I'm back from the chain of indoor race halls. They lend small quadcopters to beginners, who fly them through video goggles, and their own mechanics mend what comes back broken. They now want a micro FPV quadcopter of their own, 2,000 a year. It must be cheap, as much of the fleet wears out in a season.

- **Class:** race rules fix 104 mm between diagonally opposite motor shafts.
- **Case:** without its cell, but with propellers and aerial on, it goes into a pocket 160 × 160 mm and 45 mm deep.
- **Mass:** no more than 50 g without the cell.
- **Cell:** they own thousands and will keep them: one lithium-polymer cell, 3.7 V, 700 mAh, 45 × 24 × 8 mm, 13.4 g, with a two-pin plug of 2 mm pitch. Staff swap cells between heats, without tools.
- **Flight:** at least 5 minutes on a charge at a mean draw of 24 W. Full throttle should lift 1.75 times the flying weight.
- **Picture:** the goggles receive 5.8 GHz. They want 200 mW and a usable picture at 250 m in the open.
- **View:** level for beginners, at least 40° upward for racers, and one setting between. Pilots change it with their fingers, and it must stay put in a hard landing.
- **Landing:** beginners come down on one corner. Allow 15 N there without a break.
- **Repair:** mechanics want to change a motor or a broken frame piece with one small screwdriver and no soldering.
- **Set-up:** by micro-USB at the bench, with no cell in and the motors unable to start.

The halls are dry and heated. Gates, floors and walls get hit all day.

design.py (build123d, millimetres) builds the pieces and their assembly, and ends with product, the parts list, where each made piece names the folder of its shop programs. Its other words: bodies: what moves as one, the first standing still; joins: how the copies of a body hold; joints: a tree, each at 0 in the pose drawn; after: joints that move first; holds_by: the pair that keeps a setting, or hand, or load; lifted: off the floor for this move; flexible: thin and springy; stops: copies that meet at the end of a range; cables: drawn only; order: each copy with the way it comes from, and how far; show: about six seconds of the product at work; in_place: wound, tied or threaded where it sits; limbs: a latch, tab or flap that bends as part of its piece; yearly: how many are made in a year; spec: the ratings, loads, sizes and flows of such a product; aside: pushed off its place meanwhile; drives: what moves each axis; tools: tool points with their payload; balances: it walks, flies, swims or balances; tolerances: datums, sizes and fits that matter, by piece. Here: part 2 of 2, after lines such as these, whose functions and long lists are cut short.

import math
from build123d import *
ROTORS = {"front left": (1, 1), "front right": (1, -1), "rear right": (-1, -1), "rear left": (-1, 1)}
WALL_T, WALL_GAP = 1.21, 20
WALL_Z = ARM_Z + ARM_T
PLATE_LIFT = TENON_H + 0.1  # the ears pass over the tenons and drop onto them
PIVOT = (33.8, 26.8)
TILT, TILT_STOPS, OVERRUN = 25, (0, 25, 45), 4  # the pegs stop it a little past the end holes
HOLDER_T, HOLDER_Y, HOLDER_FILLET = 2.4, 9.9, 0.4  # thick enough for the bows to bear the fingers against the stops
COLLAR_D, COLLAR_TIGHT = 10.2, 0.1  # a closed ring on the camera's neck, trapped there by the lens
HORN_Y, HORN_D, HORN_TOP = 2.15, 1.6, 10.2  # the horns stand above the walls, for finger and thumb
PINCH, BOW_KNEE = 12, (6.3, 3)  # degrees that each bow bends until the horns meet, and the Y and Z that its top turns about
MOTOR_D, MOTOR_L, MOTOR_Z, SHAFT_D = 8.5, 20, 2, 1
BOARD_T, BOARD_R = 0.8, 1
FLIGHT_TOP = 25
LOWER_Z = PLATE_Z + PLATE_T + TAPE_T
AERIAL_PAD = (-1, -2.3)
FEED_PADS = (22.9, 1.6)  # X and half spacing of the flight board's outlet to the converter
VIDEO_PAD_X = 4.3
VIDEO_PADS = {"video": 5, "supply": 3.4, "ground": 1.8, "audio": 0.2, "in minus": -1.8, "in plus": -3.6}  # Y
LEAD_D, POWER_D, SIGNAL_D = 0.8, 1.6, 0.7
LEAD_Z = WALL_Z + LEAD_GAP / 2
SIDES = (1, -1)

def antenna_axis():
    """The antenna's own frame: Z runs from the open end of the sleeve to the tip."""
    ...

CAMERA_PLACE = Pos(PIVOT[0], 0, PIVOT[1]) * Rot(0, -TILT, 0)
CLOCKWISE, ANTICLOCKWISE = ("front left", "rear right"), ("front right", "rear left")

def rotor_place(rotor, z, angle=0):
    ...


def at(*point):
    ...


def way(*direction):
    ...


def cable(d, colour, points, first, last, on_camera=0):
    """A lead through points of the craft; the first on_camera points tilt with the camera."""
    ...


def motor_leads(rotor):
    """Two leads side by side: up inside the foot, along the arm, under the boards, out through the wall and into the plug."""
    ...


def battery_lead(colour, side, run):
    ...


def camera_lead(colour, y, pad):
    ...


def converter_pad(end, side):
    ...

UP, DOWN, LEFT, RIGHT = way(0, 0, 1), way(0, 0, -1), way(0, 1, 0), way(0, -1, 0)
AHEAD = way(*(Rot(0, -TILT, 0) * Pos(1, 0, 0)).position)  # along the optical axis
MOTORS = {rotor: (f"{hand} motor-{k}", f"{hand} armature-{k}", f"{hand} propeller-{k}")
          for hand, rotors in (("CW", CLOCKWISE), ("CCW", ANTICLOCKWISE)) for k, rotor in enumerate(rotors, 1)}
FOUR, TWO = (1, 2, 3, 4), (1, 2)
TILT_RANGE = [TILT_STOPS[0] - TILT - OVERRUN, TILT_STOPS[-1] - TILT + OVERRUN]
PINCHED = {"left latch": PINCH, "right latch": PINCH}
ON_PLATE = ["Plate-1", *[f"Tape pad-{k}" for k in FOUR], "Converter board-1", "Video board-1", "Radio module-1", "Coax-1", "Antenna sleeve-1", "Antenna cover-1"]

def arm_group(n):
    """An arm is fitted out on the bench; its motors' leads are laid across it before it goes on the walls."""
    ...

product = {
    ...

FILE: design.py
    "bodies": {"frame": ["Plate-1"], **{f"{rotor} rotor": list(copies[1:]) for rotor, copies in MOTORS.items()},
               "camera": ["Camera holder-1", "Camera-1", "Camera lens-1", "Lens glass-1"]},
    "joins": [
        *[[MOTORS[rotor][0], f"Arm-{1 + (fore < 0)}", "press"] for rotor, (fore, _) in ROTORS.items()],
        *[[f"{part}-{k}", f"Arm-{1 + (k not in TWO)}", "press"] for part in ("Nut", "Spacer") for k in FOUR],
        *[[propeller, armature, "press"] for _, armature, propeller in MOTORS.values()],
        *[[f"Foot-{k}", MOTORS[rotor][0], "press"] for k, rotor in enumerate(ROTORS, 1)],  # stretched on
        *[[f"Foot core-{k}", f"Foot-{k}", "press"] for k in FOUR],
        *[[f"Motor socket-{k}", "Flight board-1", "solder"] for k in FOUR],
        *[[f"Motor socket-{k}", f"Side wall-{1 + (left < 0)}", "press"] for k, (_, left) in enumerate(ROTORS.values(), 1)],
        *[[f"Motor plug-{k}", f"Motor socket-{k}", "press"] for k in FOUR],  # plugged in and held by its friction lock
        *[[part, "Flight board-1", "solder"] for part in ("Port socket-1", "Port socket-2", "USB socket-1", "Debug strip-1")],
        *[[f"Tape pad-{k}", "Plate-1", "glue"] for k in FOUR],  # the tape is self-adhesive on both faces
        *[["Converter board-1" if k in TWO else "Video board-1", f"Tape pad-{k}", "glue"] for k in FOUR],
        ["Radio module-1", "Video board-1", "solder"], ["Coax-1", "Video board-1", "solder"], ["Antenna sleeve-1", "Coax-1", "solder"],
        ["Antenna cover-1", "Antenna sleeve-1", "crimp"],  # shrunk on with hot air
        ["Camera lens-1", "Camera-1", "glue"], ["Lens glass-1", "Camera lens-1", "glue"],  # the lens is focused, then locked with varnish
        ["Camera holder-1", "Camera-1", "press"],
        ["Band-1", "Side wall-1", "tie"]],  # stretched by half and hooked over the motor sockets
    "joints": [
        *[{"name": f"{rotor} rotor", "type": "hinge", "on": "frame", "moves": f"{rotor} rotor", "at": at(*rotor_place(rotor, MOTOR_Z + MOTOR_L / 2).position), "axis": UP}
          for rotor in ROTORS],
        {"name": "camera tilt", "type": "hinge", "on": "frame", "moves": "camera", "at": at(PIVOT[0], 0, PIVOT[1]), "axis": RIGHT,
         "range": TILT_RANGE, "after": PINCHED, "holds_by": ["Camera holder-1", "Side wall-1"], "lifted": True}],
    "stops": [{"joint": "camera tilt", "at": end, "between": ["Camera holder-1", "Side wall-1"]} for end in TILT_RANGE],
    "limbs": [{"name": name, "of": "Camera holder-1", "range": [0, PINCH],
               "box": [[-HOLDER_T, min(0, side * WALL_GAP), COLLAR_D / 2 + 0.1], [HOLDER_T, max(0, side * WALL_GAP), HORN_TOP + 1]],
               "at": at(*(CAMERA_PLACE * Pos(0, side * BOW_KNEE[0], BOW_KNEE[1])).position),
               "axis": way(*(Rot(0, -TILT, 0) * Pos(side, 0, 0)).position)} for name, side in zip(PINCHED, SIDES)],
    "drives": [{"joint": f"{rotor} rotor", "by": list(copies[:2]), "rated": 0.0015, "peak": 0.0025, "speed": 30000 * 6} for rotor, copies in MOTORS.items()],
    "tools": [{"on": "Plate-1", "at": at(3, 0, WALL_Z), "payload_kg": 0.0134}],  # the flight battery, which the band straps under the belly
    "balances": True,
    # Supply rails and what they feed
    #   Cell  3.7 V at the plug, 6.5 A mean, 9 A peak: red and black 1.6 mm leads to the flight board, nipped between plate and rear arm.
    #         The plug is the type that such cells come with; in flight it carries well over its catalogue's continuous 2 A.
    #   VBAT  through a 10 A fuse, under the 13 A of four jammed motors: four motors of 2 A, each to a low-side CSD17313Q2 (5 A) with a
    #         flywheel diode, by its own 26 AWG leads and two-way plug (2.5 A with that wire).
    #   AUX   through a 2 A fuse, 0.8 A: the flight board's regulator and the converter board.
    #   USB   5 V, 0.1 A, through a diode to that regulator alone; a P-channel switch then parts the regulator from AUX,
    #         so the craft is set up with its cell off, its motors dead and its video radio cold.
    #   +3V3  flight board's regulator, 0.1 A: processor, gyroscope and 2.4 GHz receiver (the red wire is its aerial).
    #   +5V   converter board, 0.45 A: video board. That makes 3.3 V twice: 0.35 A for the radio module, which feeds the coax,
    #         and 0.1 A for the camera (white and green; yellow is video, blue audio).
    #   There are no brakes, encoders or stop button: pulling the battery plug stops it. The processor measures the cell,
    #   and its firmware, which is not part of this design, cuts the motors when the cell is low or the radio link is lost.
    "cables": [
        *[lead for rotor in ROTORS for lead in motor_leads(rotor)],
        battery_lead("red", -1, [(-7.4, -3.8, 21.6), (-14.2, -1, 21.8), (-17.8, -0.4, 18), (-21.2, -0.5, 15), (-24, -1.1, LEAD_Z), (-27.2, -2.8, LEAD_Z), (-31.4, -6, 14.4), (-36, -7.6, 13), (-39.8, -5.2, 11)]),
        battery_lead("black", 1, [(-7.4, 3.8, 21.6), (-14.2, 1.6, 21.8), (-17.8, 1.4, 18), (-21.2, 1.3, 15), (-24, 0.7, LEAD_Z), (-27.6, -1, LEAD_Z), (-31.4, -4.2, 14.8), (-35.4, -6, 14.2), (-38.2, -4.8, 11.6)]),
        *[cable(SIGNAL_D, colour, [(FEED_PADS[0], side * FEED_PADS[1], FLIGHT_TOP - BOARD_T), (23.8, side * 4, 22), (25.6, side * 6.8, 20.6), converter_pad(1, side)], (0, 0, -1), (0, 0, -1))
          for colour, side in (("red", -1), ("black", 1))],
        *[cable(SIGNAL_D, colour, [converter_pad(-1, side), (13, side * 6 - 0.4, 21.6), (9.6, side * 1.4 - 2.5, 19.8), (6.8, VIDEO_PADS[pad], 16.4), (VIDEO_PAD_X, VIDEO_PADS[pad], LOWER_Z)],
                (0, 0, 1), (-1, 0, 1)) for colour, side, pad in (("red", -1, "in plus"), ("black", 1, "in minus"))],
        camera_lead("yellow", 3, "video"), camera_lead("white", 1, "supply"), camera_lead("green", -1, "ground"), camera_lead("blue", -3, "audio"),
        cable(0.5, "red", [(*AERIAL_PAD, FLIGHT_TOP), (2, -2, 26.4), (10, -0.8, 26.8), (19, 0.8, 27), (23, 3.6, 26.6), (23.6, 8.4, FLIGHT_TOP + 0.3)], (1, 0, 1), (0, 1, -0.2))],
    "order": [
        {"group": "flight board", "steps": [
            {"put": ["Flight board-1"]},
            {"put": [*[f"Motor socket-{k}" for k in FOUR], "Port socket-1", "Port socket-2", "USB socket-1", "Debug strip-1"], "from": UP, "travel": 8}]},
        {"group": "camera", "steps": [
            {"put": ["Camera-1"]},
            {"put": ["Camera holder-1"], "from": AHEAD, "travel": 8},
            {"put": ["Camera lens-1", "Lens glass-1"], "from": AHEAD, "travel": 6}]},
        {"group": "antenna", "steps": [
            {"put": ["Coax-1"]},
            {"put": ["Antenna sleeve-1"], "from": way(*antenna_axis().z_dir), "travel": 26},
            {"put": ["Antenna cover-1"], "from": way(*antenna_axis().z_dir), "travel": 28}]},
        *[arm_group(n) for n in TWO],
        {"put": ["Plate-1"]},
        {"put": [f"Tape pad-{k}" for k in FOUR], "from": UP, "travel": 6},
        {"put": ["Converter board-1", "Video board-1"], "from": UP, "travel": 8},
        {"put": ["Radio module-1"], "from": UP, "travel": 8},
        {"put": ["@antenna"], "from": DOWN, "travel": 15},
        {"put": ["Side wall-2"], "path": [way(0, 0, -PLATE_LIFT), way(0, -10, 0)]},
        {"put": ["@flight board"], "from": LEFT, "travel": 30},
        {"put": ["@camera"], "from": LEFT, "travel": 30},
        {"put": ["Side wall-1"], "from": LEFT, "travel": 10, "aside": dict.fromkeys(ON_PLATE, way(0, 0, PLATE_LIFT))},
        {"put": ["Battery plug-1"], "from": DOWN, "travel": 10},  # it comes on the flight board's leads and hangs by them
        *[{"put": [f"@arm {n}"], "from": DOWN, "travel": 30} for n in TWO],
        {"put": [f"Screw-{k}" for k in FOUR], "from": UP, "travel": 25},
        {"put": ["Motor plug-1", "Motor plug-4"], "from": LEFT, "travel": 8},
        {"put": ["Motor plug-2", "Motor plug-3"], "from": RIGHT, "travel": 8},
        {"put": [copies[2] for copies in MOTORS.values()], "from": UP, "travel": 8},
        {"put": ["Band-1"], "in_place": "wound"}],  # hooked on
    "show": [
        {"move": PINCHED, "seconds": 0.3},
        {"move": {"camera tilt": TILT_STOPS[0] - TILT}, "seconds": 0.6},
        {"move": {"camera tilt": TILT_STOPS[-1] - TILT}, "seconds": 0.8},
        {"move": {"camera tilt": 0}, "seconds": 0.5},
        {"move": dict.fromkeys(PINCHED, 0), "seconds": 0.2},
        *[{"move": {f"{rotor} rotor": 360 * turns * (-1 if rotor in CLOCKWISE else 1) for rotor in ROTORS}, "seconds": seconds, "steady": True}
          for turns, seconds in ((1, 1), (4, 1.2), (12, 1.8))]],
    "spec": {"grams": 41.5, "volts": 3.7, "watts": 24},  # 54.9 g in flight, less its 13.4 g battery
}
